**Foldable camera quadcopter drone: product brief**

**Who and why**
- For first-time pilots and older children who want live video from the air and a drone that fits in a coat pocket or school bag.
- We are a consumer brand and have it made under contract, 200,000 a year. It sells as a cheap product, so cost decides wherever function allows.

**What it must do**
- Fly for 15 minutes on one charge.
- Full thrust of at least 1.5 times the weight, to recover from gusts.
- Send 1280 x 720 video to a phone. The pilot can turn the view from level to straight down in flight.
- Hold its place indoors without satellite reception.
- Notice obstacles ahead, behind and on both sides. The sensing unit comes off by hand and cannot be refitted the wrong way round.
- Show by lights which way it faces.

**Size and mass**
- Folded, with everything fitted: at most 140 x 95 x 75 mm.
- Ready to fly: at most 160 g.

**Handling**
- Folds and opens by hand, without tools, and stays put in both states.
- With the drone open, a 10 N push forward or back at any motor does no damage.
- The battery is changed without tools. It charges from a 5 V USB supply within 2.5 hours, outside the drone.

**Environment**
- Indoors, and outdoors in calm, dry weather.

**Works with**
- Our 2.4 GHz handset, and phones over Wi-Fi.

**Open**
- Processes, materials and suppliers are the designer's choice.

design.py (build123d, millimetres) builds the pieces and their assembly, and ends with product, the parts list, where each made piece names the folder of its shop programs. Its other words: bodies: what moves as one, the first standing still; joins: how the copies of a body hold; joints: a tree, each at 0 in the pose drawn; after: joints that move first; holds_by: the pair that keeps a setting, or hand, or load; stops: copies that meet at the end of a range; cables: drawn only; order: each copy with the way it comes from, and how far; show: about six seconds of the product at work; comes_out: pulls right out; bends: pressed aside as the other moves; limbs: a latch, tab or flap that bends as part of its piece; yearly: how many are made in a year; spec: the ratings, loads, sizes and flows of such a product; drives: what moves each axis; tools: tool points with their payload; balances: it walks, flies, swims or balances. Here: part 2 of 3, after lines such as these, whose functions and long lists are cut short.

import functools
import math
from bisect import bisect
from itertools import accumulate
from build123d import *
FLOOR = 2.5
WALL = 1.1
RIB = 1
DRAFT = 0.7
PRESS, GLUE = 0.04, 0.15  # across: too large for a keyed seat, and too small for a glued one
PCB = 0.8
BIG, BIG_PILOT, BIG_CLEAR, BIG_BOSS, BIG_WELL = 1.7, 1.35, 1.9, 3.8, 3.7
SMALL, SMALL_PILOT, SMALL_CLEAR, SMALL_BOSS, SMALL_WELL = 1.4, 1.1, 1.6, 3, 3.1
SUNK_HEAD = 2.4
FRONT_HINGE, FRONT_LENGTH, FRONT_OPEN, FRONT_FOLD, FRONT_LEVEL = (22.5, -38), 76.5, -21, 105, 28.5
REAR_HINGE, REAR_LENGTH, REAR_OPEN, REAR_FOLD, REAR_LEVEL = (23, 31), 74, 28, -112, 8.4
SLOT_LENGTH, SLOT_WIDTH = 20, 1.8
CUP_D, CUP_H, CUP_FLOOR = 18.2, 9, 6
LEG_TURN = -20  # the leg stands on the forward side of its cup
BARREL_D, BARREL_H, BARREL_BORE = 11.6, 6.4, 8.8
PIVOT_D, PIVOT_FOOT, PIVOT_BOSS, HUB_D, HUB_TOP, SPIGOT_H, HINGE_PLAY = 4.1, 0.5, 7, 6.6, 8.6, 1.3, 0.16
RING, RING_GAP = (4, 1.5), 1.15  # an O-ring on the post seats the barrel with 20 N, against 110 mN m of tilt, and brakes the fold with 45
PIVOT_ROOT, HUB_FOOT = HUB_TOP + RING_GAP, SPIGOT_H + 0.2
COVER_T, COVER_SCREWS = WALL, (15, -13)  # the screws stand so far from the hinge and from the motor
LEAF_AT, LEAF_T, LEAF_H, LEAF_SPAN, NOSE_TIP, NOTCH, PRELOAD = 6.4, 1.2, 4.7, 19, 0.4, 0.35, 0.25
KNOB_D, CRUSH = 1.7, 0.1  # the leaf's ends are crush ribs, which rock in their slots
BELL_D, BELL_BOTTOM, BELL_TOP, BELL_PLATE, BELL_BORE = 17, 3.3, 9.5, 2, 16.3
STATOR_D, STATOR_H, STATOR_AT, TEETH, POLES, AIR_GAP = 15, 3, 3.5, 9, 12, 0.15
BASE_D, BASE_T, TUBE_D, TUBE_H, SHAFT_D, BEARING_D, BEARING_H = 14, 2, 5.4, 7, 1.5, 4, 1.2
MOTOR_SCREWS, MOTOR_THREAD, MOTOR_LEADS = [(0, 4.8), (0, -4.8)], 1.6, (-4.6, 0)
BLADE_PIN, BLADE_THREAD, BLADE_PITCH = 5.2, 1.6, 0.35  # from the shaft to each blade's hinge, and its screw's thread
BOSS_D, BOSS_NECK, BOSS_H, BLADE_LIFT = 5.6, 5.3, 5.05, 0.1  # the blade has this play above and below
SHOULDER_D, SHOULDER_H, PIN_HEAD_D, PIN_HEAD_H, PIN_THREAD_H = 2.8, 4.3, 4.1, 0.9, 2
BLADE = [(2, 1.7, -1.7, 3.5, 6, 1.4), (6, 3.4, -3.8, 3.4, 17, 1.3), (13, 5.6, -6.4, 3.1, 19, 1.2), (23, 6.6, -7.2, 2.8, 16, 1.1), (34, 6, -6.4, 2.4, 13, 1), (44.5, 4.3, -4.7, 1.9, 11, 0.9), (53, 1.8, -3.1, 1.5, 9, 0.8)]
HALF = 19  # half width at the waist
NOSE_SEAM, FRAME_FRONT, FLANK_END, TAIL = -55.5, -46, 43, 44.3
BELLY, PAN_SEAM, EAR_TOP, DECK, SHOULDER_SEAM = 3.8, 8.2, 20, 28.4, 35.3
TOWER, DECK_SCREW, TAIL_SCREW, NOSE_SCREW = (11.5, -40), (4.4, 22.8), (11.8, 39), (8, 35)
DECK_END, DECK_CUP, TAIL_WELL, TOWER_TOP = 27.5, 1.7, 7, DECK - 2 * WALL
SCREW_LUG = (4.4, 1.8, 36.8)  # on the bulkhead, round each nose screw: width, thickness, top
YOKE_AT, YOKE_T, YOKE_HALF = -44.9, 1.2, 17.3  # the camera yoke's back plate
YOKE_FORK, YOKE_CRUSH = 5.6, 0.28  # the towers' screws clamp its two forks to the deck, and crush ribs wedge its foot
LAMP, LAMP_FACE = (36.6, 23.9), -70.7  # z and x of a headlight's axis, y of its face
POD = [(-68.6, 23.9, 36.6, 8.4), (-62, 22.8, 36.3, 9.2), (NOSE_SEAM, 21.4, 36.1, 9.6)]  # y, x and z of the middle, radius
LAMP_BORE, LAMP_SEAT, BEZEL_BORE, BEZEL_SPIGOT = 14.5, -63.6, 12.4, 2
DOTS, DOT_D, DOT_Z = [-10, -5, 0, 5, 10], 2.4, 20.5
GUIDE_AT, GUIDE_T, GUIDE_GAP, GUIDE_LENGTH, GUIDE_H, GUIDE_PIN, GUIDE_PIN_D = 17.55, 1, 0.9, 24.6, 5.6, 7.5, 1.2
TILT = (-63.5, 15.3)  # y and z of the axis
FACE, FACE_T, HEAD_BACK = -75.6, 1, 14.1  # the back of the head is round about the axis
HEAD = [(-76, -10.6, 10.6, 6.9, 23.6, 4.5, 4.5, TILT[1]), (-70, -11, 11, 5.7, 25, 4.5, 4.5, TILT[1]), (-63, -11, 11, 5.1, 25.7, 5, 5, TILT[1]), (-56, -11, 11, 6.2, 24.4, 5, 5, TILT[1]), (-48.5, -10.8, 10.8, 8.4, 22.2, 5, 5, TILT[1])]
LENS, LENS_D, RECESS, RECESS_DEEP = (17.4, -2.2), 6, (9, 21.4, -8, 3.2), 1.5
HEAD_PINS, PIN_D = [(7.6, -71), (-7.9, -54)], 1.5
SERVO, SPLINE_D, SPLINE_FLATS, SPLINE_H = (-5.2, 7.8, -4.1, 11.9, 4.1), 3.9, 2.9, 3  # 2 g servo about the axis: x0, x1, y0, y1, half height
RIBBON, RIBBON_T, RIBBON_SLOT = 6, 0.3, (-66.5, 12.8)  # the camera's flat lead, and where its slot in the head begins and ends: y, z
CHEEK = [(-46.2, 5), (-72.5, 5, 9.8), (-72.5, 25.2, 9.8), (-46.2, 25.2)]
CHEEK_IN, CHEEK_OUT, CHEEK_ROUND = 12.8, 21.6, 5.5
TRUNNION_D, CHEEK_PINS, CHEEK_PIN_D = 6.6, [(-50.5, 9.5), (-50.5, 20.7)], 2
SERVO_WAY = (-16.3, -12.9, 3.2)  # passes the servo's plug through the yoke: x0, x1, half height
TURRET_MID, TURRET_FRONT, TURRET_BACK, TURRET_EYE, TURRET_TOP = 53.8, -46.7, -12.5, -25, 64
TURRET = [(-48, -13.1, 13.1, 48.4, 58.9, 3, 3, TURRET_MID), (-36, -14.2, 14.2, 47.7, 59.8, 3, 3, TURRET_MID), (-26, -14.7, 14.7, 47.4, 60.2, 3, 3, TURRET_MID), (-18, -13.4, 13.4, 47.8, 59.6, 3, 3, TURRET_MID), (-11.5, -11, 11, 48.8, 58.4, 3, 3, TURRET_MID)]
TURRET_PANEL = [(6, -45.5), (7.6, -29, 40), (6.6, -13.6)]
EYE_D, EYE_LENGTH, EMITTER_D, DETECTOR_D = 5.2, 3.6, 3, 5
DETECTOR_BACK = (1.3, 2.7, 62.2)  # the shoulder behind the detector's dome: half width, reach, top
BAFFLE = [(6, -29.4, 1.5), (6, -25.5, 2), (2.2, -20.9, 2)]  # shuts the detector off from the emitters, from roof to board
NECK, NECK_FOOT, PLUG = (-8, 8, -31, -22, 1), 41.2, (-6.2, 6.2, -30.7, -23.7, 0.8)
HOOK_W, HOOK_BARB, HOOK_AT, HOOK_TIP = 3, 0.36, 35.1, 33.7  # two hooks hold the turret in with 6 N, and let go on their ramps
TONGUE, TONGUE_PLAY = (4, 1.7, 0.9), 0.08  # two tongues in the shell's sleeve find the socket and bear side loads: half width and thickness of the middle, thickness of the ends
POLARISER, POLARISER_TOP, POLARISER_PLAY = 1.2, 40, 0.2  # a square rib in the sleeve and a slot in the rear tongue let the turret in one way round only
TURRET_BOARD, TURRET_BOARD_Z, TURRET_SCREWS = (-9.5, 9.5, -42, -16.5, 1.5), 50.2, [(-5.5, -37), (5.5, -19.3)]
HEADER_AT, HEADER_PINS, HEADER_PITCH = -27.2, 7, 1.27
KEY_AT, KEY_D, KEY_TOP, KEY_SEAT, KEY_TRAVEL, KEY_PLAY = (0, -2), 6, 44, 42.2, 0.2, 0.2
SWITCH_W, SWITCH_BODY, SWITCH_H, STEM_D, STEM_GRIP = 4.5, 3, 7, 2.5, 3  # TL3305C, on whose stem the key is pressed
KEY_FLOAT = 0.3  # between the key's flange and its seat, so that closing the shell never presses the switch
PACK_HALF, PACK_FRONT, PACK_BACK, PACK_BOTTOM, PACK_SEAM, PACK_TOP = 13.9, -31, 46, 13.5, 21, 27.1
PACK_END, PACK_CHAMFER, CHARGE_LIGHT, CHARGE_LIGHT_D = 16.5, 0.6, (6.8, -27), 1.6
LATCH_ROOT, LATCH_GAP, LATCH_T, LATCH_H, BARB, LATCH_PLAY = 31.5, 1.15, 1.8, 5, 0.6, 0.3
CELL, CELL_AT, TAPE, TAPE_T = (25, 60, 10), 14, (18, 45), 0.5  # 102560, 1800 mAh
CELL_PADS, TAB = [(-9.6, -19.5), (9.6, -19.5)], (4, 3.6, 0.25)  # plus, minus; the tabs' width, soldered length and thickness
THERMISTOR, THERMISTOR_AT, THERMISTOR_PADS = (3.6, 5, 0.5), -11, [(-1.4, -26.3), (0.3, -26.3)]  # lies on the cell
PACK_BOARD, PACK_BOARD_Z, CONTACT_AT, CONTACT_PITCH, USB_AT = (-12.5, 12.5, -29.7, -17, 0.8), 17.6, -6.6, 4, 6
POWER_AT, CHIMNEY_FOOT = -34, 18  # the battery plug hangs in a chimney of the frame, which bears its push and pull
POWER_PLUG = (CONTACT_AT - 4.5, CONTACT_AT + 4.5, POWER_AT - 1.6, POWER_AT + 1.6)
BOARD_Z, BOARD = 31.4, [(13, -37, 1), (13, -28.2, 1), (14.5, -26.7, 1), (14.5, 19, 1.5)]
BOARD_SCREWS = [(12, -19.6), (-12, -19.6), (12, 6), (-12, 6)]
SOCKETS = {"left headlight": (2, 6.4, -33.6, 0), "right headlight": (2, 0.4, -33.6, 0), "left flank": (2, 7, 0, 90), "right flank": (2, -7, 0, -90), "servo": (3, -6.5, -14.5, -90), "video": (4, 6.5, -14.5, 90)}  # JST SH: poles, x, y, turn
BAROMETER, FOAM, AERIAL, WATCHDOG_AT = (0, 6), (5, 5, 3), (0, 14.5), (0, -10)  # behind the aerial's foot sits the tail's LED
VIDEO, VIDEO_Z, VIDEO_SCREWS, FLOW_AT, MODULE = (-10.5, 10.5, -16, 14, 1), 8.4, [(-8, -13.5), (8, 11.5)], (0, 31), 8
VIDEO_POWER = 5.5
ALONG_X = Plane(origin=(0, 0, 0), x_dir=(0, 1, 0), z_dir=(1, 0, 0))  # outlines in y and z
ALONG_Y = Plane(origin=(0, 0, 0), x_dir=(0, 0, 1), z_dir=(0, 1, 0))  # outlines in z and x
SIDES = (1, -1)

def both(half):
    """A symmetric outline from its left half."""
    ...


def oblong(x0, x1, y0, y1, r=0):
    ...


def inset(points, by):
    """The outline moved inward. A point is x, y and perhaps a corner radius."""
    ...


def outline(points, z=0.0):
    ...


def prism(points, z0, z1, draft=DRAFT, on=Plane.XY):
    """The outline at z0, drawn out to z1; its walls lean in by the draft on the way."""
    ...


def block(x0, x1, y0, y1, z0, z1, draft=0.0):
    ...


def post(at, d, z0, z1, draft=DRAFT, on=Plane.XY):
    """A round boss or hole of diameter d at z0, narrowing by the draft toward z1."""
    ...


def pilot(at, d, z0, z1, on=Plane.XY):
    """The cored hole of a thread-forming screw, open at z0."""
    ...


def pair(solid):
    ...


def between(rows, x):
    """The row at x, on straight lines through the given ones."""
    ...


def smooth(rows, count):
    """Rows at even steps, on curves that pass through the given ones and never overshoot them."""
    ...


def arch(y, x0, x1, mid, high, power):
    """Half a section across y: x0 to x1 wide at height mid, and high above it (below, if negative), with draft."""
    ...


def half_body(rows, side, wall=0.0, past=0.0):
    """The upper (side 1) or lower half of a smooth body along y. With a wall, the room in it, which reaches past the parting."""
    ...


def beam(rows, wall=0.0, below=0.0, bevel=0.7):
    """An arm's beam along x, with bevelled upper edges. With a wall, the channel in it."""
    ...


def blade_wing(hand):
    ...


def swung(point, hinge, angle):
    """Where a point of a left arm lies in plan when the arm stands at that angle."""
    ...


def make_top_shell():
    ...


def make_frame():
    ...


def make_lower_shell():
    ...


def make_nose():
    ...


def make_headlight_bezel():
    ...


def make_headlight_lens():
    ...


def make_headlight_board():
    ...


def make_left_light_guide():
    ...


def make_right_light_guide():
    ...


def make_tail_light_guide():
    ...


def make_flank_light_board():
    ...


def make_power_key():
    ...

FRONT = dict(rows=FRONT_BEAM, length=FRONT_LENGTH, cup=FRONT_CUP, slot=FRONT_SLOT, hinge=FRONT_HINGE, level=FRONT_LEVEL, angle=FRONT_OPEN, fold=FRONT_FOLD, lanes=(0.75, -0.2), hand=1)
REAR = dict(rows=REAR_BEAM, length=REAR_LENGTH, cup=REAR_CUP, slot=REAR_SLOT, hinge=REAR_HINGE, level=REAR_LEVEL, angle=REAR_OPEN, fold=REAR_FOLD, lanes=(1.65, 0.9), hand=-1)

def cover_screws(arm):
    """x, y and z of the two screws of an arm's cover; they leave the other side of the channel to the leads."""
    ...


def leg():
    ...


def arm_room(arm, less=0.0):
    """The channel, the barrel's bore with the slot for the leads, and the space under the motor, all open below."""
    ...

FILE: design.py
def left_arm(arm):
    motor, cup, parting = (arm["length"], 0), arm["cup"], arm["rows"][-1][3]
    floor, notch = cup + CUP_FLOOR, BARREL_D / 2 - NOTCH
    with BuildPart() as part:
        add([beam(arm["rows"]), post((0, 0), BARREL_D, 0, BARREL_H, 0.5), post(motor, CUP_D, parting, cup + CUP_H), post(motor, CUP_D, parting, cup, 2)])
        add(post(motor, CUP_D + 0.2, cup + CUP_H, 14, -8), mode=Mode.SUBTRACT)  # room for the bell
        add(arm_room(arm), mode=Mode.SUBTRACT)
        add([post((0, 0), HUB_D, BARREL_H, end, 0.5) for end in (HUB_FOOT, HUB_TOP)])  # the hub, and three webs from it to the barrel
        add([Rot(0, 0, a) * block(HUB_D / 2 - 0.5, BARREL_BORE / 2 + 0.5, -RIB / 2, RIB / 2, BARREL_H - WALL / 2, HUB_FOOT, 0.5) for a in (120, 180, 240)])
        add([post((0, 0), PIVOT_D + HINGE_PLAY, PIVOT_ROOT, 0, 0.5), post((0, 0), PIVOT_D + HINGE_PLAY + 0.5, HUB_TOP, HUB_TOP - 0.4, 45)], mode=Mode.SUBTRACT)
        add(post(motor, CUP_D - 2.3, floor, 14, -DRAFT), mode=Mode.SUBTRACT)
        for turn in (0, arm["fold"]):  # detent notches
            add(Rot(0, 0, 90 - arm["angle"] - turn) * prism(both([(NOSE_TIP / 2, notch), (NOSE_TIP / 2 + 1, notch + 1)]), 0, BARREL_H + 1, -0.5), mode=Mode.SUBTRACT)
        for x, y, z in cover_screws(arm):
            top = between(arm["rows"], x)[4] - WALL / 2 - 0.15
            add([post((x, y), SMALL_BOSS - 0.2, z + COVER_T, top, -DRAFT), block(x - 0.8, x + 0.8, y - 2.3, y, z + COVER_T, top - 0.4, -DRAFT)])
            add(pilot((x, y), SMALL_PILOT, z + COVER_T, top - 0.5), mode=Mode.SUBTRACT)
        with BuildSketch(Plane.XY.offset(floor)):  # motor seat
            with Locations(motor):
                Circle(BEARING_D / 2)
                with Locations(*MOTOR_SCREWS):
                    Circle(MOTOR_THREAD / 2 + 0.1)
                with Locations((MOTOR_LEADS[0] - 0.6, MOTOR_LEADS[1])):
                    RectangleRounded(3, 3, 0.5)
        extrude(amount=-WALL, mode=Mode.SUBTRACT)
        x, y = arm["slot"]
        add(prism(oblong(x - SLOT_LENGTH / 2, x + SLOT_LENGTH / 2, y - SLOT_WIDTH / 2, y + SLOT_WIDTH / 2, 0.8), 6, 13, 0), mode=Mode.SUBTRACT)
        if arm is FRONT:
            add(leg())
    return part.part


def left_cover(arm):
    rows, z = arm["rows"], arm["rows"][-1][3]
    strip = [Wire.make_polygon([(x, y0 + WALL + 0.1, z0), (x, y1 - WALL - 0.1, z0), (x, y1 - WALL - 0.1, z0 + COVER_T), (x, y0 + WALL + 0.1, z0 + COVER_T)]) for x, y0, y1, z0, z1 in (between(rows, 6.6), *rows[1:])]
    with BuildPart() as cover:
        add(Solid.make_loft(strip, ruled=True))
        add(post((arm["length"], 0), CUP_D - 2.4, z, z + COVER_T, 0))
        if arm is FRONT:
            add(Pos(FRONT_LENGTH, 0) * Rot(0, 0, LEG_TURN) * block(4.75, 10, -4.55, 4.55, z - 1, z + 2), mode=Mode.SUBTRACT)
        for x, y, z in cover_screws(arm):
            add([post((x, y), SMALL_CLEAR, z, z + 2, 0), post((x, y), SUNK_HEAD, z, z + 0.6, 45)], mode=Mode.SUBTRACT)
    return cover.part


def mirrored(part, about=Plane.XZ):
    with BuildPart() as other:
        add(part)
        mirror(about=about, mode=Mode.REPLACE)
    return other.part


@functools.cache
def make_front_left_arm():
    return left_arm(FRONT)


def make_front_right_arm():
    return mirrored(make_front_left_arm())


@functools.cache
def make_rear_left_arm():
    return left_arm(REAR)


def make_rear_right_arm():
    return mirrored(make_rear_left_arm())


def make_front_left_cover():
    return left_cover(FRONT)


def make_front_right_cover():
    return mirrored(left_cover(FRONT))


def make_rear_left_cover():
    return left_cover(REAR)


def make_rear_right_cover():
    return mirrored(left_cover(REAR))


def make_detent_leaf():
    reach = LEAF_AT - BARREL_D / 2 + NOTCH + PRELOAD
    with BuildPart() as leaf:  # it lies flat, its nose up
        with BuildSketch(Plane.XZ):
            with Locations((0, -LEAF_T / 2)):
                Rectangle(LEAF_SPAN, LEAF_T)
                with GridLocations(LEAF_SPAN, 0, 2, 1):
                    Circle(KNOB_D / 2)
        extrude(amount=LEAF_H / 2, both=True)
        with BuildSketch():  # the nose's ends slope like its flanks, so that the barrel cams it aside as the hinge closes
            Rectangle(NOSE_TIP + 2 * reach, LEAF_H)
        extrude(amount=reach, taper=45)
    return leaf.part


def make_hinge_ring():
    bore, cord = RING
    with BuildPart() as ring:
        Torus((bore + cord) / 2, cord / 2)
    return ring.part


def blade(hand):
    with BuildPart() as part:
        add([post((0, 0), BOSS_D, BLADE[0][3], BOSS_H), post((0, 0), BOSS_NECK, BLADE[0][3], 0), blade_wing(hand)])
        add(post((0, 0), SHOULDER_D + 0.2, BOSS_H, 0, -0.5), mode=Mode.SUBTRACT)
        add(post((0, 0), PIN_HEAD_D + 0.25, SHOULDER_H - 2 * BLADE_LIFT, BOSS_H + 1, 0), mode=Mode.SUBTRACT)
    return part.part


def make_blade_ccw():
    return blade(1)


def make_blade_cw():
    return blade(-1)


CROSS = [p for a in range(0, 360, 90) for p in (swung((1.1, -0.25), (0, 0), a), swung((1.1, 0.25), (0, 0), a), swung((0.3, 0.3), (0, 0), a))]
CROSS_DEEP = 1.1


def blade_screw_profile(tip):
    top = SHOULDER_H + PIN_HEAD_H
    return [(0, -PIN_THREAD_H), (tip / 2 - 0.1, -PIN_THREAD_H), (tip / 2, 0.1 - PIN_THREAD_H), (tip / 2, 0), (SHOULDER_D / 2, 0), (SHOULDER_D / 2, SHOULDER_H), (PIN_HEAD_D / 2, SHOULDER_H), (PIN_HEAD_D / 2, top - 0.25), (PIN_HEAD_D / 2 - 0.25, top), (0, top)]


def make_blade_screw():
    with BuildPart() as screw:  # its shoulder seats on the bell and leaves the blade free
        with BuildSketch(Plane.XZ):
            Polygon(*blade_screw_profile(BLADE_THREAD), align=None)
        revolve(axis=Axis.Z)
        with BuildSketch(Plane.XY.offset(SHOULDER_H + PIN_HEAD_H)):
            Polygon(*CROSS, align=None)
        extrude(amount=-CROSS_DEEP, mode=Mode.SUBTRACT)
    return screw.part


def make_motor_base():
    with BuildPart() as base:
        with BuildSketch():
            Circle(BASE_D / 2)
            with Locations((-BASE_D / 2, MOTOR_LEADS[1])):
                RectangleRounded(7, 3.4, 0.6, mode=Mode.SUBTRACT)  # the leads leave here
            with Locations((BASE_D / 2, 0)):
                Circle(3, mode=Mode.SUBTRACT)
            with Locations(*MOTOR_SCREWS):
                Circle(MOTOR_THREAD / 2, mode=Mode.SUBTRACT)
        extrude(amount=BASE_T)
        Cylinder(TUBE_D / 2, TUBE_H, align=(Align.CENTER, Align.CENTER, Align.MIN))
        Hole(BEARING_D / 2 - 0.4)
        add([post((0, 0), BEARING_D, z, z + BEARING_H, 0) for z in (0, TUBE_H - BEARING_H)], mode=Mode.SUBTRACT)
    return base.part


def make_motor_bearing():
    with BuildPart() as bearing:  # 681X
        with BuildSketch():
            Circle(BEARING_D / 2)
            Circle(SHAFT_D / 2 + 0.02, mode=Mode.SUBTRACT)
        extrude(amount=BEARING_H)
    return bearing.part


def make_motor_stator():
    with BuildPart() as stator:
        with BuildSketch(Plane.XY.offset(STATOR_AT)):
            Circle(STATOR_D / 2)
            Circle(STATOR_D / 2 - 0.5, mode=Mode.SUBTRACT)
            with PolarLocations(STATOR_D / 2, TEETH, 180 / TEETH):
                Rectangle(2, 1.2, mode=Mode.SUBTRACT)
            with PolarLocations(STATOR_D / 3, TEETH):
                Rectangle(4.4, 1.1)
            Circle(TUBE_D / 2 + 0.8)
            Circle(TUBE_D / 2, mode=Mode.SUBTRACT)
        extrude(amount=STATOR_H)
    return stator.part


def make_motor_windings():
    with BuildPart() as coils:
        with BuildSketch(Plane.YZ.offset(3.6)) as turn:
            with Locations((0, STATOR_AT + STATOR_H / 2)):
                RectangleRounded(2.4, STATOR_H + 1.4, 0.9)
                Rectangle(1.1, STATOR_H, mode=Mode.SUBTRACT)
        coil = extrude(amount=3.1, mode=Mode.PRIVATE)
        with PolarLocations(0, TEETH):
            add(coil)
        with BuildSketch(Plane.XY.offset(STATOR_AT - 1)):  # the crossings between the coils
            Circle(5.6)
            Circle(3.9, mode=Mode.SUBTRACT)
        extrude(amount=0.5)
        add([post((MOTOR_LEADS[0], MOTOR_LEADS[1] + k * 0.8), 0.7, 1, STATOR_AT - 0.8, 0) for k in (-1, 0, 1)])
    return coils.part


def make_motor_bell():
    plate = BELL_TOP - BELL_PLATE
    with BuildPart() as bell:
        with BuildSketch(Plane.XZ):
            Polygon((0, -0.5), (1.2, -0.5), (1.2, -0.1), (SHAFT_D / 2, -0.1), (SHAFT_D / 2, TUBE_H + 0.1), (1.4, TUBE_H + 0.1), (1.4, plate), (BELL_BORE / 2, plate), (BELL_BORE / 2, BELL_BOTTOM), (BELL_D / 2, BELL_BOTTOM),
                    (BELL_D / 2, BELL_TOP - 0.4), (BELL_D / 2 - 0.4, BELL_TOP), (SHAFT_D / 2, BELL_TOP), (SHAFT_D / 2, BELL_TOP + 0.3), (0, BELL_TOP + 0.3), align=None)
        revolve(axis=Axis.Z)
        with BuildSketch(Plane.XY.offset(plate)) as windows:
            Circle(7.3)
            Circle(2.7, mode=Mode.SUBTRACT)
            Rectangle(BELL_D, 3.8, mode=Mode.SUBTRACT)
            Rectangle(1.8, BELL_D, mode=Mode.SUBTRACT)
            fillet(windows.vertices().filter_by(lambda v: math.hypot(v.X, v.Y) > 5), 0.9)
            with GridLocations(2 * BLADE_PIN, 0, 2, 1):
                Circle(BLADE_THREAD / 2)
        extrude(amount=BELL_PLATE, mode=Mode.SUBTRACT)
        add(pair(post((BLADE_PIN, 0), BLADE_THREAD + 0.1, BELL_TOP, BELL_TOP - BLADE_PITCH, 0)), mode=Mode.SUBTRACT)
    return bell.part


def make_motor_magnets():
    with BuildPart() as ring:  # one bonded ring with twelve poles
        with BuildSketch(Plane.XY.offset(STATOR_AT - 0.2)):
            Circle(BELL_BORE / 2)
            Circle(STATOR_D / 2 + AIR_GAP, mode=Mode.SUBTRACT)
            with PolarLocations(STATOR_D / 2 + AIR_GAP, POLES):
                Rectangle(0.5, 0.6, mode=Mode.SUBTRACT)
        extrude(amount=STATOR_H + 0.4)
    return ring.part


def head_body(side, wall=0.0):
    """Half of the camera head, or with a wall the room in it, which is open to the front."""
    corners = block(-20, 20, TILT[0] + 5, -40, 0, 30).cut(post(TILT, 2 * (HEAD_BACK - wall), -21, 21, 0, ALONG_X))
    return half_body(HEAD, side, wall).cut(corners)


def trunnion_holes():
    return pair(post(TILT, TRUNNION_D + 0.04, 8, 13, 0, ALONG_X))


def ribbon_lane(spare=0.5):
    """From and to x of the camera's flat lead."""
    return LENS[1] - RIBBON / 2 - spare, LENS[1] + RIBBON / 2 + spare


def ribbon_slot():
    return block(*ribbon_lane(), RIBBON_SLOT[0], YOKE_AT, RIBBON_SLOT[1], 0, -1)


def head_half(side):
    y, mid = TILT
    x0, x1, y0, y1, high = SERVO
    clip, first_rib = head_body(side, WALL / 2), x0 + 1.5 if side > 0 else ribbon_lane()[1] + 0.6
    with BuildPart() as half:
        add(head_body(side) & block(-20, 20, FACE + FACE_T, -40, mid, mid + side * 14, 0.5))
        add(head_body(side, WALL), mode=Mode.SUBTRACT)
        # cradle of the servo
        ribs = [block(x, x + RIB, y + y0 - 1.2, y + HEAD_BACK, mid + side * 1.5, mid + side * 12, -0.5).cut(block(-20, 20, y + y0, y + y1, mid, mid + side * high)) for x in (first_rib, x1 - 2.5)]
        if side > 0:
            ribs.append(block(x0 - RIB - 0.1, x0 - 0.1, y - 2, y + 4, mid + 2.6, mid + 12, -0.5))
        add([rib & clip for rib in ribs])
        add([prism(oblong(*sorted((0.8 * u, 2 * u)), v - 1.7, v + 1.7, 1.5), mid, mid + side * 12, -DRAFT) & clip for u, v in HEAD_PINS])
        if side > 0:
            add([post(at, PIN_D - GLUE, mid + 1, mid - 2.5, 0) for at in HEAD_PINS])
        else:
            add([*(post(at, PIN_D, mid, mid - 5, 0) for at in HEAD_PINS), ribbon_slot()], mode=Mode.SUBTRACT)
        add(trunnion_holes(), mode=Mode.SUBTRACT)
    return half.part


def make_camera_upper():
    return head_half(1)


def make_camera_lower():
    return head_half(-1)


def rim_of(row, y, by):
    """The outline of a lofted body's row, set at y and moved inward."""
    _, x0, x1, z0, z1, power, _, mid = row
    return Wire([arch(y, x0 + by, x1 - by, mid, high, power).edges().sort_by(SortBy.LENGTH)[-1] for high in (z1 - mid - by, z0 - mid + by)])


def make_camera_faceplate():
    row = smooth(HEAD, 20)[1]
    x0, x1, z0, z1 = row[1:5]
    floor, face, rear, fit = FACE + RECESS_DEEP, oblong(z0, z1, x0, x1, 4.6), FACE + FACE_T, WALL + GLUE
    lip = lambda root, tip: Solid.make_loft([rim_of(row, rear, root), rim_of(row, rear + 1, tip)], ruled=True)
    with BuildPart() as plate:
        add(Solid.make_loft([ALONG_Y * outline(inset(face, by), at) for by, at in ((0, FACE + FACE_T), (0.1, FACE - 0.1), (0.4, FACE - 0.4))], ruled=True))
        add(prism(inset(face, 1), FACE - 0.5, FACE - 0.1, 0, ALONG_Y), mode=Mode.SUBTRACT)  # leaves a raised rim
        add(lip(fit, fit + 0.1).cut(lip(fit + RIB, fit + RIB - 0.05)))  # spigot in the head's mouth
        add(prism(inset(oblong(*RECESS, 2.6), -0.7), FACE + FACE_T - 0.1, floor + FACE_T, 15, ALONG_Y))
        for way in SIDES:  # two ribs set the camera level
            x, seat = LENS[1] + way * (MODULE / 2 + 0.03), floor + FACE_T
            add(prism([(x, seat - 0.3), (x, seat + 1.2), (x + way * 0.3, seat + 1.5), (x + way * RIB, seat + 1.5), (x + way * RIB, seat - 0.3)], LENS[0] - 3.5, LENS[0] + 2.8, 0))
        add(prism(oblong(*RECESS, 2.6), FACE - 0.2, floor, 25, ALONG_Y), mode=Mode.SUBTRACT)
        for k in range(3):  # steps under the lens
            add(prism(oblong(RECESS[0] + 0.3, RECESS[0] + 4.6 - 1.1 * k, RECESS[2] + 0.9, RECESS[3] - 0.9, 0.8), floor + 0.1, floor - 0.3 * (k + 1), 0, ALONG_Y))
        add(post(LENS, LENS_D + 0.1, FACE, floor + 2, 0, ALONG_Y), mode=Mode.SUBTRACT)
    return plate.part


def make_camera_module():
    with BuildPart() as camera:  # looks along +z; only its lens shows
        with BuildSketch():
            Rectangle(MODULE, MODULE)
        extrude(amount=-2.6)
        with BuildSketch(Plane.XZ):
            with BuildLine():
                Polyline((0, 0), (LENS_D / 2, 0), (LENS_D / 2, 1.1), (2.2, 1.1), (2, 0.6))
                RadiusArc((2, 0.6), (0, 1.1), -4.25)
                Line((0, 1.1), (0, 0))
            make_face()
        revolve(axis=Axis.Z)
    return camera.part


def spline(x0, x1, more=0.0):
    return post(TILT, SPLINE_D + more, x0, x1, 0, ALONG_X) & block(-30, 30, -80, -40, TILT[1] - (SPLINE_FLATS + more) / 2, TILT[1] + (SPLINE_FLATS + more) / 2)


def make_servo_case():
    x0, x1, y0, y1, high = SERVO
    with BuildPart() as case:
        add(prism(oblong(TILT[0] + y0, TILT[0] + y1, TILT[1] - high, TILT[1] + high, 1), x0, x1, 0, ALONG_X))
        add(post(TILT, 2.1, x1, x1 - 4, 0, ALONG_X), mode=Mode.SUBTRACT)
    return case.part


def make_servo_output():
    with BuildPart() as output:
        add([spline(SERVO[1] + 0.1, SERVO[1] + SPLINE_H), post(TILT, 2, SERVO[1] + 1, SERVO[1] - 3.9, 0, ALONG_X)])
    return output.part


def yoke_gap():
    """The room between the yoke's two plates."""
    return prism(oblong(-20, 50, 1.3 - CHEEK_IN, CHEEK_IN - 1.3), YOKE_AT, -90, -0.5, ALONG_Y)


def make_camera_yoke():
    (back_y, low), high = CHEEK[0], CHEEK[-1][1]
    side = [(YOKE_AT + 0.2, PAN_SEAM + 0.03), (back_y, PAN_SEAM + 0.03), *CHEEK[:-1], (YOKE_AT + 0.2, high)]
    wedge = [(YOKE_T / 2 + out, PAN_SEAM + up) for out, up in ((0, 1.1), (YOKE_CRUSH, 1.6), (YOKE_CRUSH, 2), (0, 3.5))]
    with BuildPart() as yoke:  # only the edges of its plates show
        add(prism(side, -CHEEK_IN, CHEEK_IN, 0, ALONG_X))
        add(yoke_gap(), mode=Mode.SUBTRACT)
        add(block(-YOKE_HALF, YOKE_HALF, YOKE_AT, YOKE_AT + YOKE_T, PAN_SEAM + 0.03, DECK - WALL))
        add(prism([(YOKE_AT + YOKE_T / 2 + u, z) for u, z in both(wedge)], -YOKE_HALF, YOKE_HALF, 0, ALONG_X))
        with BuildSketch(ALONG_Y.offset(YOKE_AT)):  # forks, which their draft leaves a wall thick at the screws
            with Locations(*((TOWER_TOP + WALL / 2, s * TOWER[0]) for s in SIDES)):
                Rectangle(WALL + 0.06, YOKE_FORK)
        extrude(amount=TOWER[1] + 2.4 - YOKE_AT, taper=0.5)
        with BuildSketch(Plane.XY.offset(TOWER_TOP)):
            with Locations(*((s * TOWER[0], TOWER[1] + 2) for s in SIDES)):
                SlotCenterToCenter(4, BIG_CLEAR, rotation=90)
        extrude(amount=2 * WALL, both=True, mode=Mode.SUBTRACT)
        with BuildSketch(ALONG_X):
            with Locations(TILT):
                Circle(TRUNNION_D / 2)
            with Locations(*CHEEK_PINS):
                Circle(CHEEK_PIN_D / 2)
        extrude(amount=CHEEK_OUT, both=True, mode=Mode.SUBTRACT)
        add(prism(oblong(TILT[1] - SERVO_WAY[2], TILT[1] + SERVO_WAY[2], *SERVO_WAY[:2], 0.5), YOKE_AT - 1, YOKE_AT + 2, 0, ALONG_Y), mode=Mode.SUBTRACT)
        add(prism(oblong(0, RIBBON_SLOT[1] - 0.8, *ribbon_lane(), 0.5), YOKE_AT - 1, YOKE_AT + 2, 0, ALONG_Y), mode=Mode.SUBTRACT)  # the camera's flat lead is laid in from below
    return yoke.part


def cheek_body(wall=0.0):
    body = prism(inset(CHEEK, wall), CHEEK_IN, CHEEK_OUT - wall, 1, ALONG_X)
    return body.fillet(CHEEK_ROUND - wall, [e for e in body.faces().sort_by(Axis.X)[-1].edges() if e.center().Y < CHEEK[0][0] - 2])


def cheek_notch():
    return prism(oblong(CHEEK[0][0] - 2, CHEEK[0][0] + 1, TILT[1] - 2.4, TILT[1] + 2.4), CHEEK_IN, 16.2, 2, ALONG_X)


def cheek(driven):
    """A left cheek, whose trunnion is the socket of the servo's output or the way of its leads."""
    root, tip = CHEEK_OUT - WALL / 2, SERVO[1] + 0.2 if driven else 9.6
    with BuildPart() as cap:
        add(cheek_body())
        add(cheek_body(WALL), mode=Mode.SUBTRACT)
        add(post(TILT, TRUNNION_D - HINGE_PLAY, tip, root, -0.5, ALONG_X))
        for at in CHEEK_PINS:
            add([post(at, CHEEK_PIN_D + 0.8, CHEEK_IN, CHEEK_OUT, -0.5, ALONG_X) & cheek_body(WALL / 2), post(at, CHEEK_PIN_D - GLUE, CHEEK_IN + 1, CHEEK_IN - 1.2, 0, ALONG_X)])
        if driven:
            add([spline(tip, tip + SPLINE_H, -PRESS), post(TILT, SPLINE_FLATS - 0.1, tip, CHEEK_OUT - WALL, 0.5, ALONG_X)], mode=Mode.SUBTRACT)
        else:
            add(post(TILT, 4.3, tip, CHEEK_OUT - WALL, 0.5, ALONG_X), mode=Mode.SUBTRACT)
            add(prism(oblong(TILT[0], TILT[0] + 5, TILT[1] - 1.5, TILT[1] + 1.5), tip, CHEEK_OUT - WALL, 0.5, ALONG_X), mode=Mode.SUBTRACT)
            add(cheek_notch(), mode=Mode.SUBTRACT)
    return cap.part


def make_left_cheek():
    return cheek(True)


def make_right_cheek():
    return mirrored(cheek(False), Plane.YZ)


EYE_OUT = between(TURRET, TURRET_EYE)[2] + 0.3
EYES = [Location((EYE_OUT, TURRET_EYE, TURRET_MID), (0, 90, 0)), Location((-EYE_OUT, TURRET_EYE, TURRET_MID), (0, -90, 0)), Location((0, TURRET_BACK + 0.3, TURRET_MID), (-90, 0, 0))]


def turret_room(side, wall):
    return half_body(TURRET, side, wall) & block(-20, 20, TURRET_FRONT - 2, TURRET_BACK - wall, TURRET_MID, TURRET_MID + side * 10, 1)


def turret_wells():
    return [post(at, SMALL_WELL, TURRET_BOARD_Z - 1, TURRET_BOARD_Z - 4, 0) for at in TURRET_SCREWS]


def neck_rooms():
    return [prism(inset(oblong(*NECK), WALL), NECK_FOOT + WALL, TURRET_MID - 3, -DRAFT), prism(header_way(), NECK_FOOT, NECK_FOOT + 2, -0.5)]


def header_way():
    return oblong(PLUG[0] + 1.1, PLUG[1] - 1.1, HEADER_AT - 1.4, HEADER_AT + 1.4, 0.2)


def turret_tongues():
    """One before and one behind the header, thick in the middle, and bevelled at the tip. The rear one is slotted for the sleeve's rib."""
    (half, thick, thin), fit = TONGUE, inset(oblong(*PLUG), TONGUE_PLAY)
    plug = Solid.make_loft([outline(inset(fit, by), z) for by, z in ((0.4, HOOK_AT), (0, HOOK_AT + 0.7), (-0.06, NECK_FOOT + 0.5))], ruled=True)
    ends, middle = ((PLUG[3] - PLUG[2]) / 2 - TONGUE_PLAY - t for t in (thin, thick))
    gap = both([(half, -middle), (half, -ends), (HALF, -ends), (HALF, ends), (half, ends), (half, middle)])
    reach = POLARISER / 2 + POLARISER_PLAY
    slot = block(-reach, reach, HEADER_AT, PLUG[3] + 1, HOOK_AT - 0.1, POLARISER_TOP + 2 * POLARISER_PLAY, 0.5)
    return plug.cut(Pos(0, HEADER_AT) * prism(gap, HOOK_AT - 0.1, NECK_FOOT + 1, 0.5), slot).solids()


def turret_hook():
    """The left hook: its lower ramp leads it in, and the upper one draws the neck onto its seat."""
    out, barb, middle = PLUG[1] - 0.1, PLUG[1] + HOOK_BARB, (PLUG[2] + PLUG[3]) / 2
    side = [(NECK_FOOT + 0.5, out - 1), (NECK_FOOT + 0.5, out), (HOOK_AT + 0.1, out), (HOOK_AT - HOOK_BARB, barb), (HOOK_AT - HOOK_BARB - 0.1, barb), (HOOK_TIP, out), (HOOK_TIP, out - 0.9)]
    return prism(side, PLUG[2], PLUG[3], 0, ALONG_Y) & block(0, 10, middle - HOOK_W / 2, middle + HOOK_W / 2, NECK_FOOT + 1, HOOK_TIP - 1, 0.5)


def eye_holes():
    return [place * post((0, 0), EYE_D + GLUE, 1, -3, 0) for place in EYES]


def detector_body(spare=0.0):
    """The part of the detector that stands through the roof, about its own axis."""
    half, reach, top = DETECTOR_BACK
    return [post((0, 0), DETECTOR_D + 2 * spare, TURRET_MID + 2, TURRET_TOP, 0), block(-half - spare, half + spare, 0, reach + spare, TURRET_MID + 2, top)]


def turret_half(side):
    seat = TURRET_BOARD_Z + PCB * (side > 0)
    with BuildPart() as half:
        add(half_body(TURRET, side) & block(-20, 20, TURRET_FRONT, TURRET_BACK, TURRET_MID, TURRET_MID + side * 10, 1))
        if side > 0:
            add(half_body(TURRET, 1, -0.3, -0.5) & prism(both(TURRET_PANEL), TURRET_MID, TURRET_TOP, 2))
        else:
            add([prism(oblong(*NECK), NECK_FOOT, TURRET_MID - 4, -DRAFT), *pair(turret_hook()), *turret_tongues()])
        add(turret_room(side, WALL), mode=Mode.SUBTRACT)
        clip = turret_room(side, WALL / 2)
        add([block(x, x + RIB, TURRET_FRONT + 1.4, TURRET_FRONT + 3.4, TURRET_MID + side * 2.4, TURRET_MID + side * 8, -0.5) & clip for x in (-6 - RIB, 6)])  # back the window
        if side > 0:
            add([post(at, SMALL_BOSS, seat, TURRET_TOP, -0.5) & clip for at in TURRET_SCREWS] + [post(at, SMALL_BOSS, seat, TURRET_MID, -0.5) for at in TURRET_SCREWS])
            add([pilot(at, SMALL_PILOT, seat, seat + 6.5) for at in TURRET_SCREWS], mode=Mode.SUBTRACT)
            baffle = prism(both(BAFFLE), seat, TURRET_TOP, -0.5).cut(prism(inset(both(BAFFLE), RIB), seat, TURRET_TOP, 0.5))
            add(baffle.cut(block(-20, 20, -50, 0, TURRET_MID, TURRET_TOP + 1).cut(clip)))
            add([Pos(0, TURRET_EYE) * room for room in detector_body(0.1)], mode=Mode.SUBTRACT)
        else:
            add([post(at, SMALL_WELL + 1.8, seat, NECK_FOOT, -DRAFT) & clip for at in TURRET_SCREWS])
            add([*turret_wells(), *(post(at, SMALL_CLEAR, seat, seat - 2, 0) for at in TURRET_SCREWS)], mode=Mode.SUBTRACT)
            add(neck_rooms(), mode=Mode.SUBTRACT)
        add(eye_holes(), mode=Mode.SUBTRACT)
    return half.part


def make_turret_upper():
    return turret_half(1)


def make_turret_lower():
    return turret_half(-1)


def make_turret_window():
    y, mid = TURRET_FRONT + 0.2, TURRET_MID
    rim = rim_of(between(TURRET, TURRET_FRONT), y, WALL + GLUE / 2)
    with BuildPart() as window:
        add(Solid.extrude(Face(rim), (0, 1.2, 0)))
        add(post((mid, 0), EYE_D + 1.4, y + 0.1, y - 0.4, 10, ALONG_Y))
        add(post((mid, 0), EYE_D, y - 0.5, y, 10, ALONG_Y), mode=Mode.SUBTRACT)
        add(post((mid, 0), EYE_D - 1.2, y + 0.1, y - 0.4, 55, ALONG_Y))
    return window.part


def make_sensor_eye():
    r, bore = EYE_D / 2, EMITTER_D / 2 + 0.1
    with BuildPart() as eye:
        with BuildSketch(Plane.XZ):
            Polygon((0, -1.2), (bore, -1.2), (bore, -EYE_LENGTH), (r + 0.5, -EYE_LENGTH), (r + 0.5, 1 - EYE_LENGTH), (r, 1 - EYE_LENGTH), (r, -0.2), (r - 0.2, 0), (r - 0.7, 0), (r - 1, -0.3), (0.8, 0), (0, 0), align=None)
        revolve(axis=Axis.Z)
    return eye.part


def lamp(d, length):
    """A leaded lamp or detector without its leads: flange on z = 0."""
    with BuildPart() as body:
        Cylinder(d / 2, length, align=(Align.CENTER, Align.CENTER, Align.MIN))
        fillet(body.edges().group_by(Axis.Z)[-1], d / 2 - 0.05)
        Cylinder(d / 2 + 0.4, 1, align=(Align.CENTER, Align.CENTER, Align.MIN))
    return body.part


EMITTER_H, EMITTER_LEGS, DETECTOR_H, LEAD_PITCH = 4.6, 1, 8.6, 2.54
# where each emitter's leads stand on the turret board, and the way it shines
EMITTERS = [(0, TURRET_FRONT + 1.8 + EMITTER_H + EMITTER_LEGS, -90), (0, TURRET_BACK - 1.2 - EMITTER_H - EMITTER_LEGS, 90), *((s * (EYE_OUT - 1.5 - EMITTER_H - EMITTER_LEGS), TURRET_EYE, 90 - 90 * s) for s in SIDES)]


def make_infrared_detector():
    board = TURRET_BOARD_Z + PCB
    flange = TURRET_TOP - DETECTOR_H - board
    with BuildPart() as detector:  # its dome looks all round
        add([Pos(0, 0, flange) * lamp(DETECTOR_D, DETECTOR_H), Pos(0, 0, -board) * detector_body()[1]])
        add([post((k * LEAD_PITCH, 0), 0.5, 0, flange + 0.5, 0) for k in (-1, 0, 1)])
    return detector.part


def make_infrared_emitter():
    axis = TURRET_MID - TURRET_BOARD_Z - PCB
    with BuildPart() as emitter:  # shines along +x, on bent leads
        add(Location((EMITTER_LEGS, 0, axis), (0, 90, 0)) * lamp(EMITTER_D, EMITTER_H))
        for y in (LEAD_PITCH / 2, -LEAD_PITCH / 2):
            add([block(-0.25, 0.25, y - 0.25, y + 0.25, 0, axis), block(-0.25, EMITTER_LEGS + 0.5, y - 0.25, y + 0.25, axis - 0.25, axis + 0.25)])
    return emitter.part


def bare_board(points, holes):
    with BuildPart() as board:
        with BuildSketch():
            add(Face(outline(points)))
            for at, d in holes:
                with Locations(at):
                    Circle(d / 2, mode=Mode.SUBTRACT)
        extrude(amount=PCB)
    return board.part


def make_turret_board():
    return bare_board(oblong(*TURRET_BOARD), [(at, SMALL_CLEAR) for at in TURRET_SCREWS])


def make_flight_board():
    return bare_board(both(BOARD), [(at, SMALL_CLEAR) for at in BOARD_SCREWS])


def make_battery_board():
    return bare_board(oblong(*PACK_BOARD), [])


SOCKET_H = 4.4


def make_turret_header():
    length = TURRET_BOARD_Z - BOARD_Z - PCB - SOCKET_H
    with BuildPart() as header:  # stacking header, 1.27 pitch, hanging from z = 0
        with Locations((0, 0, -1.25), (0, 0, 1.25 - length)):
            Box(HEADER_PINS * HEADER_PITCH, 2.1, 2.5)
        with BuildSketch():
            with GridLocations(HEADER_PITCH, 0, HEADER_PINS, 1):
                Rectangle(0.4, 0.4)
        extrude(amount=-length - 3)
    return header.part


def make_turret_socket():
    with BuildPart() as socket:
        Box(HEADER_PINS * HEADER_PITCH + 0.4, 2.1, SOCKET_H, align=(Align.CENTER, Align.CENTER, Align.MIN))
        with BuildSketch(Plane.XY.offset(SOCKET_H)):
            with GridLocations(HEADER_PITCH, 0, HEADER_PINS, 1):
                Rectangle(0.4, 0.4)
        extrude(amount=-3.5, mode=Mode.SUBTRACT)
    return socket.part


PLUG_END, PLUG_AXIS = -4.4, 1.6  # where the leads leave a JST SH plug


def make_socket(poles):
    with BuildPart() as socket:  # JST SH, side entry, mouth to -y
        add(block(-poles / 2 - 1, poles / 2 + 1, -2.6, 1.65, 0, 2.9))
        add([block(-poles / 2 - 0.4, poles / 2 + 0.4, -3, 0.4, 0.7, 2.5), block(-0.3, 0.3, -3, 0.4, 0.4, 0.8)], mode=Mode.SUBTRACT)  # with a keyway
    return socket.part


def make_plug(poles):
    with BuildPart() as plug:
        add([block(-poles / 2 - 0.42, poles / 2 + 0.42, -3, 0.4, 0.7, 2.5), block(-0.25, 0.25, -2.6, 0.4, 0.45, 0.8), block(-poles / 2 - 0.5, poles / 2 + 0.5, PLUG_END, -2.6, 0.4, 2.8)])
    return plug.part

def make_switch_body():
    with BuildPart() as body:
        Box(SWITCH_W, SWITCH_W, SWITCH_BODY, align=(Align.CENTER, Align.CENTER, Align.MIN))
        add([post((0, 0), STEM_D + 0.8, 1 - KEY_TRAVEL, SWITCH_BODY - 0.5, 0), post((0, 0), STEM_D + 0.1, 1, SWITCH_H, 0)], mode=Mode.SUBTRACT)
    return body.part


def make_switch_plunger():
    with BuildPart() as plunger:
        add([post((0, 0), STEM_D + 0.7, 1, SWITCH_BODY - 0.5, 0), post((0, 0), STEM_D, 1, SWITCH_H, 0)])
    return plunger.part


def make_barometer_foam():
    with BuildPart() as foam:  # keeps the rotors' wash off the barometer
        with BuildSketch():
            RectangleRounded(*FOAM[:2], 1)
        extrude(amount=FOAM[2])
    return foam.part


def make_watchdog():
    with BuildPart() as chip:  # VSSOP-8
        Box(2, 2.3, 0.9, align=(Align.CENTER, Align.CENTER, Align.MIN))
        Box(1.7, 3.1, 0.15, align=(Align.CENTER, Align.CENTER, Align.MIN))
    return chip.part


def make_video_module():
    with BuildPart() as module:
        add(bare_board(oblong(*VIDEO), [(at, SMALL_CLEAR) for at in VIDEO_SCREWS]))
        add([block(-6, 7, -7, 6, PCB, PCB + 1.8), block(*ribbon_lane(), -15.5, -12, PCB, PCB + 2), block(-3, 3, 10, 13.5, PCB, PCB + 2), block(VIDEO_POWER - 3, VIDEO_POWER + 3, -15.5, -12, PCB, PCB + 2)])  # shield can and three sockets
    return module.part


def pack_outline(wall=0.0):
    return inset(oblong(-PACK_HALF, PACK_HALF, PACK_FRONT, PACK_BACK, 1.4), wall)


def pack_ports():
    z = PACK_BOARD_Z + PCB
    return [block(CONTACT_AT - 4.1, CONTACT_AT + 4.1, PACK_FRONT - 1, PACK_FRONT + 1.5, z, z + 4.3), block(USB_AT - 4.1, USB_AT + 4.1, PACK_FRONT - 1, PACK_FRONT + 1.5, z - 0.2, z + 3.4)]


def pack_chamfer(z, inward):
    """The bevel along the upper or lower edge of the pack's nose."""
    return prism([(PACK_FRONT - PACK_CHAMFER, z + 2 * inward * PACK_CHAMFER), (PACK_FRONT + 2 * PACK_CHAMFER, z - inward * PACK_CHAMFER), (PACK_FRONT - PACK_CHAMFER, z - inward * PACK_CHAMFER)], -HALF, HALF, 0, ALONG_X)


LATCH_X = PACK_HALF + LATCH_GAP


def latch_outline():
    x, out, catch = LATCH_X, LATCH_X + LATCH_T, FLANK_END - LATCH_PLAY
    return [(PACK_HALF - 0.5, LATCH_ROOT - 3.5), (out, LATCH_ROOT - 0.5), (out, catch - 2.4), (out + 0.15 + BARB, catch - 0.3), (out + 0.15 + BARB, catch), (out, catch), (out, TAIL + 0.3),
             (out + 0.9, TAIL + 0.8), (out + 0.9, PACK_BACK + 1.2), (x, PACK_BACK + 1.2), (x, LATCH_ROOT, 0.4), (PACK_HALF - 0.5, LATCH_ROOT)]


def make_battery_tray():
    x0, x1, y0, y1, r = PACK_BOARD
    with BuildPart() as tray:
        add(prism(pack_outline(), PACK_SEAM, PACK_BOTTOM, 0.5))
        add(prism(pack_outline(0.6), PACK_SEAM, PACK_SEAM + 0.7, 0))  # tongue for the ultrasonic weld, drawn with its ridge melted
        add(pair(prism(latch_outline(), PACK_BOTTOM + LATCH_H, PACK_BOTTOM, 0.5)))
        add(prism(pack_outline(WALL), PACK_SEAM + 1, PACK_BOTTOM + 1, 0.5), mode=Mode.SUBTRACT)
        for solid in (block(x1 - 0.7, x1 + 0.6, y0 - 0.6, y1 + 0.4, PACK_BOARD_Z, PACK_BOTTOM + 0.6, -0.5), block(x1 - 2.5, x1 + 0.6, y1 + 0.05, y1 + 0.85, PACK_BOARD_Z + PCB, PACK_BOTTOM + 0.6, -0.5)):
            add(pair(solid))  # ledge and back stop of the board
        add([*pack_ports(), pack_chamfer(PACK_BOTTOM, 1), post(CHARGE_LIGHT, CHARGE_LIGHT_D, PACK_BOTTOM, PACK_BOTTOM + 2, 0)], mode=Mode.SUBTRACT)
    return tray.part


def make_battery_lid():
    with BuildPart() as lid:
        add(prism(pack_outline(), PACK_SEAM, PACK_TOP, 0.5))
        add(prism(oblong(-PACK_END, PACK_END, FLANK_END + 0.4, PACK_BACK + 0.1, 0.8), PACK_SEAM, PACK_TOP, 1))  # the wide end
        add([prism(pack_outline(WALL), PACK_SEAM, PACK_TOP - 1, 0.5), prism(pack_outline(0.5), PACK_SEAM, PACK_SEAM + 0.7, 0), *pack_ports(), pack_chamfer(PACK_TOP, -1)], mode=Mode.SUBTRACT)
    return lid.part


def make_cell():
    with BuildPart() as cell:
        Box(*CELL, align=(Align.CENTER, Align.CENTER, Align.MIN))
        fillet(cell.edges().filter_by(Axis.Y), 2)
        width, soldered, thick = TAB
        z = PACK_BOARD_Z + PCB - CELL_Z
        add([block(x - width / 2, x + width / 2, y - soldered / 2 - CELL_AT, 1 - CELL[1] / 2, z, z + thick) for x, y in CELL_PADS])
    return cell.part


def make_cell_thermistor():
    with BuildPart() as film:
        with BuildSketch():
            RectangleRounded(*THERMISTOR[:2], 0.5)
        extrude(amount=THERMISTOR[2])
    return film.part


def make_cell_tape():
    with BuildPart() as tape:
        with BuildSketch():
            RectangleRounded(*TAPE, 1)
        extrude(amount=TAPE_T)
    return tape.part


def contact_blades(y1, z):
    return [block(CONTACT_AT + s * CONTACT_PITCH / 2 - 0.3, CONTACT_AT + s * CONTACT_PITCH / 2 + 0.3, POWER_AT, y1, z + 0.8, z + 3.4) for s in SIDES]


def make_battery_socket():
    z = PACK_BOARD_Z + PCB
    with BuildPart() as socket:  # two-pole blade socket
        add(block(CONTACT_AT - 4, CONTACT_AT + 4, PACK_FRONT, PACK_FRONT + 5.5, z, z + 4.2))
        add(contact_blades(PACK_FRONT + 4.5, z), mode=Mode.SUBTRACT)
    return socket.part


def make_battery_plug():
    z = PACK_BOARD_Z + PCB
    with BuildPart() as plug:  # two-pole blade plug under the flight board
        add(block(*POWER_PLUG, z, BOARD_Z))
        add(contact_blades(PACK_FRONT + 4, z))
    return plug.part


def make_screw(d, length, head_d, head_h, pointed=True):
    """A pan-head screw with a cross recess; z = 0 is the face that bears."""
    tip = (0.15, 0.8 * d) if pointed else (d / 2 - 0.2, 0.2)
    with BuildPart() as screw:
        with BuildSketch(Plane.XZ):
            Polygon((0, -length), (tip[0], -length), (d / 2, tip[1] - length), (d / 2, 0), (head_d / 2, 0), (head_d / 2, head_h * 0.55), (head_d * 0.34, head_h), (0, head_h), align=None)
        revolve(axis=Axis.Z)
        with BuildSketch(Plane.XY.offset(head_h)):
            Rectangle(d, 0.25 * d)
            Rectangle(0.25 * d, d)
        extrude(amount=-0.6 * head_h, mode=Mode.SUBTRACT)
    return screw.part


SUNK_LENGTH = 4


def make_cover_screw():
    with BuildPart() as screw:  # countersunk; z = 0 is the top of its head
        with BuildSketch(Plane.XZ):
            Polygon((0, -SUNK_LENGTH), (0.3, -SUNK_LENGTH), (SMALL / 2, 0.6 - SUNK_LENGTH), (SMALL / 2, (SMALL - SUNK_HEAD) / 2), (SUNK_HEAD / 2, 0), (0, 0), align=None)
        revolve(axis=Axis.Z)
        with BuildSketch():
            Rectangle(1.2, 0.3)
            Rectangle(0.3, 1.2)
        extrude(amount=-0.4, mode=Mode.SUBTRACT)
    return screw.part


ARMS = {"front left": (FRONT, 1, -1, -115, (-7, -8)), "front right": (FRONT, -1, 1, -62, (10, 7)), "rear left": (REAR, 1, 1, -45, (-6, -9)), "rear right": (REAR, -1, -1, -134, (0, 0))}
BOARD_TOP = BOARD_Z + PCB
STAND = Pos(0, 0, FLOOR)  # sets the aircraft on its legs and feet
DOWN = Rot(180, 0, 0)  # turns a screw so that it goes in from below


def heading(name):
    arm, side = ARMS[name][:2]
    return 90 + side * (arm["angle"] - 90)


def arm_place(name):
    arm, side = ARMS[name][:2]
    return Pos(side * arm["hinge"][0], arm["hinge"][1], arm["level"]) * Rot(0, 0, heading(name))


def motor_place(name):
    arm = ARMS[name][0]
    return arm_place(name) * Pos(arm["length"], 0, arm["cup"] + CUP_FLOOR)


def bell_place(name):
    return Pos(motor_place(name).position) * Rot(0, 0, ARMS[name][3])


def pin_place(name, k):
    return bell_place(name) * Rot(0, 0, 180 * k) * Pos(BLADE_PIN, 0, BELL_TOP)


def blade_places(hand):
    return [pin_place(name, k) * Pos(0, 0, BLADE_LIFT) * Rot(0, 0, ARMS[name][4][k]) for name in ARMS if ARMS[name][2] == hand for k in (0, 1)]


def leaf_place(name):
    arm, side = ARMS[name][:2]
    return Location(Plane((side * (arm["hinge"][0] - LEAF_AT), arm["hinge"][1], arm["level"] + LEAF_H / 2), x_dir=(0, 1, 0), z_dir=(side, 0, 0)))


def lamp_place(side, y):
    return Pos(side * LAMP[1], y, LAMP[0]) * Rot(90, 0, 0)


def flank_place(side, x):
    return Rot(0, 0, 90 - 90 * side) * Location(Plane((x, 0, DOT_Z), x_dir=(0, 1, 0), z_dir=(1, 0, 0)))


def socket_place(name):
    poles, x, y, turn = SOCKETS[name]
    return Pos(x, y, BOARD_TOP) * Rot(0, 0, turn)


FLANK_BOARD_X = GUIDE_AT - GUIDE_T - GUIDE_GAP - PCB
CAMERA_AT = (LENS[1], FACE + RECESS_DEEP + FACE_T, LENS[0])
CHEEK_LANE, FLANK_LANE, VIDEO_LEADS = 15.3, 16.3, VIDEO_Z + 1.8  # where the leads run: x in the cheek, x behind the tunnel's wall, z at the video module
HINGE_SCREWS = [(hinge, level + PIVOT_FOOT - WALL) for hinge, level in ((FRONT_HINGE, FRONT_LEVEL), (REAR_HINGE, REAR_LEVEL))]
CELL_Z = PACK_BOTTOM + 1 + TAPE_T

if __name__ == "__main__":
    base, bearing, stator, windings, bell, magnets = make_motor_base(), make_motor_bearing(), make_motor_stator(), make_motor_windings(), make_motor_bell(), make_motor_magnets()
    blade_cw, blade_ccw, blade_screw, leaf, cover_screw = make_blade_cw(), make_blade_ccw(), make_blade_screw(), make_detent_leaf(), make_cover_screw()
    ring = make_hinge_ring()
    bezel, lens, lamp_board, flank_board = make_headlight_bezel(), make_headlight_lens(), make_headlight_board(), make_flank_light_board()
    camera, eye, emitter, socket, plug = make_camera_module(), make_sensor_eye(), make_infrared_emitter(), make_socket(2), make_plug(2)
    motor_screw, long_screw, tail_screw = make_screw(MOTOR_THREAD, 3, 3.2, 1.3, False), make_screw(BIG, 8, 3.2, 1.4), make_screw(BIG, 6, 3.2, 1.4)
    board_screw, turret_screw, nose_screw = (make_screw(SMALL, length, 2.7, 1.15) for length in (4, 6, 6))
    assembly = Compound(children=[
        STAND * make_frame(),  # Frame-1
        STAND * make_top_shell(),  # Top shell-1
        STAND * make_lower_shell(),  # Lower shell-1
        STAND * make_nose(),  # Nose-1
        *[STAND * Pos(s * x, y, z) * DOWN * long_screw for (x, y), z in ((TOWER, TOWER_TOP - WALL), (DECK_SCREW, DECK + DECK_CUP - WALL), *HINGE_SCREWS) for s in SIDES],  # Shell screw
        *[STAND * Pos(s * TAIL_SCREW[0], TAIL_SCREW[1], TAIL_WELL - WALL) * DOWN * tail_screw for s in SIDES],  # Tail screw
        *[STAND * Pos(x, y, BOARD_TOP) * board_screw for x, y in BOARD_SCREWS],  # Small screw
        *[STAND * Pos(x, y, VIDEO_Z + PCB) * board_screw for x, y in VIDEO_SCREWS],  # Small screw
        *[STAND * Pos(s * NOSE_SCREW[0], NOSE_SEAM + SCREW_LUG[1], NOSE_SCREW[1]) * Rot(-90, 0, 0) * nose_screw for s in SIDES],  # Nose screw
        *[STAND * lamp_place(s, POD[0][0]) * bezel for s in SIDES],  # Headlight bezel
        *[STAND * lamp_place(s, POD[0][0]) * lens for s in SIDES],  # Headlight lens
        *[STAND * lamp_place(s, LAMP_SEAT) * lamp_board for s in SIDES],  # Headlight board
        STAND * flank_place(1, GUIDE_AT) * make_left_light_guide(),  # Left light guide-1
        STAND * flank_place(-1, GUIDE_AT) * make_right_light_guide(),  # Right light guide-1
        STAND * make_tail_light_guide(),  # Tail light guide-1
        *[STAND * flank_place(s, FLANK_BOARD_X) * flank_board for s in SIDES],  # Flank light board
        STAND * arm_place("front left") * make_front_left_arm(),  # Front left arm-1
        STAND * arm_place("front right") * make_front_right_arm(),  # Front right arm-1
        STAND * arm_place("rear left") * make_rear_left_arm(),  # Rear left arm-1
        STAND * arm_place("rear right") * make_rear_right_arm(),  # Rear right arm-1
        STAND * arm_place("front left") * make_front_left_cover(),  # Front left cover-1
        STAND * arm_place("front right") * make_front_right_cover(),  # Front right cover-1
        STAND * arm_place("rear left") * make_rear_left_cover(),  # Rear left cover-1
        STAND * arm_place("rear right") * make_rear_right_cover(),  # Rear right cover-1
        *[STAND * arm_place(name) * Pos(x, ARMS[name][1] * y, z) * DOWN * cover_screw for name in ARMS for x, y, z in cover_screws(ARMS[name][0])],  # Cover screw
        *[STAND * leaf_place(name) * leaf for name in ARMS],  # Detent leaf
        *[STAND * arm_place(name) * Pos(0, 0, HUB_TOP + RING_GAP / 2) * ring for name in ARMS],  # Hinge ring
        *[STAND * motor_place(name) * base for name in ARMS],  # Motor base
        *[STAND * motor_place(name) * Pos(0, 0, z) * bearing for name in ARMS for z in (0, TUBE_H - BEARING_H)],  # Motor bearing
        *[STAND * motor_place(name) * stator for name in ARMS],  # Motor stator
        *[STAND * motor_place(name) * windings for name in ARMS],  # Motor windings
        *[STAND * bell_place(name) * bell for name in ARMS],  # Motor bell
        *[STAND * bell_place(name) * magnets for name in ARMS],  # Motor magnets
        *[STAND * motor_place(name) * Pos(x, y, -WALL) * DOWN * motor_screw for name in ARMS for x, y in MOTOR_SCREWS],  # Motor screw
        *[STAND * place * blade_cw for place in blade_places(-1)],  # Blade CW
        *[STAND * place * blade_ccw for place in blade_places(1)],  # Blade CCW
        *[STAND * pin_place(name, k) * blade_screw for name in ARMS for k in (0, 1)],  # Blade screw
        STAND * make_camera_yoke(),  # Camera yoke-1
        STAND * make_left_cheek(),  # Left cheek-1
        STAND * make_right_cheek(),  # Right cheek-1
        STAND * make_camera_upper(),  # Camera upper-1
        STAND * make_camera_lower(),  # Camera lower-1
        STAND * make_camera_faceplate(),  # Camera faceplate-1
        STAND * Pos(CAMERA_AT) * Rot(90, 0, 0) * camera,  # Camera module-1
        STAND * Pos(*FLOW_AT, BELLY + WALL) * DOWN * camera,  # Camera module-2
        STAND * make_servo_case(),  # Servo case-1
        STAND * make_servo_output(),  # Servo output-1
        STAND * Pos(0, 0, VIDEO_Z) * make_video_module(),  # Video module-1
        STAND * Pos(0, 0, BOARD_Z) * make_flight_board(),  # Flight board-1
        *[STAND * socket_place(name) * socket for name in SOCKETS if SOCKETS[name][0] == 2],  # Light socket
        *[STAND * socket_place(name) * plug for name in SOCKETS if SOCKETS[name][0] == 2],  # Light plug
        STAND * socket_place("servo") * make_socket(3),  # Servo socket-1
        STAND * socket_place("servo") * make_plug(3),  # Servo plug-1
        STAND * socket_place("video") * make_socket(4),  # Video socket-1
        STAND * socket_place("video") * make_plug(4),  # Video plug-1
        STAND * Pos(*BAROMETER, BOARD_TOP) * make_barometer_foam(),  # Barometer foam-1
        STAND * Pos(*WATCHDOG_AT, BOARD_TOP) * make_watchdog(),  # Watchdog-1
        STAND * Pos(*KEY_AT, BOARD_TOP) * make_switch_body(),  # Switch body-1
        STAND * Pos(*KEY_AT, BOARD_TOP) * make_switch_plunger(),  # Switch plunger-1
        STAND * Pos(*KEY_AT, KEY_SEAT - KEY_FLOAT) * make_power_key(),  # Power key-1
        STAND * Pos(0, HEADER_AT, BOARD_TOP) * make_turret_socket(),  # Turret socket-1
        STAND * make_battery_plug(),  # Battery plug-1
        STAND * make_turret_lower(),  # Turret lower-1
        STAND * make_turret_upper(),  # Turret upper-1
        STAND * make_turret_window(),  # Turret window-1
        *[STAND * place * eye for place in EYES],  # Sensor eye
        STAND * Pos(0, 0, TURRET_BOARD_Z) * make_turret_board(),  # Turret board-1
        STAND * Pos(0, HEADER_AT, TURRET_BOARD_Z) * make_turret_header(),  # Turret header-1
        STAND * Pos(0, TURRET_EYE, TURRET_BOARD_Z + PCB) * make_infrared_detector(),  # Infrared detector-1
        *[STAND * Pos(x, y, TURRET_BOARD_Z + PCB) * Rot(0, 0, turn) * emitter for x, y, turn in EMITTERS],  # Infrared emitter
        *[STAND * Pos(x, y, TURRET_BOARD_Z - 1) * DOWN * turret_screw for x, y in TURRET_SCREWS],  # Turret screw
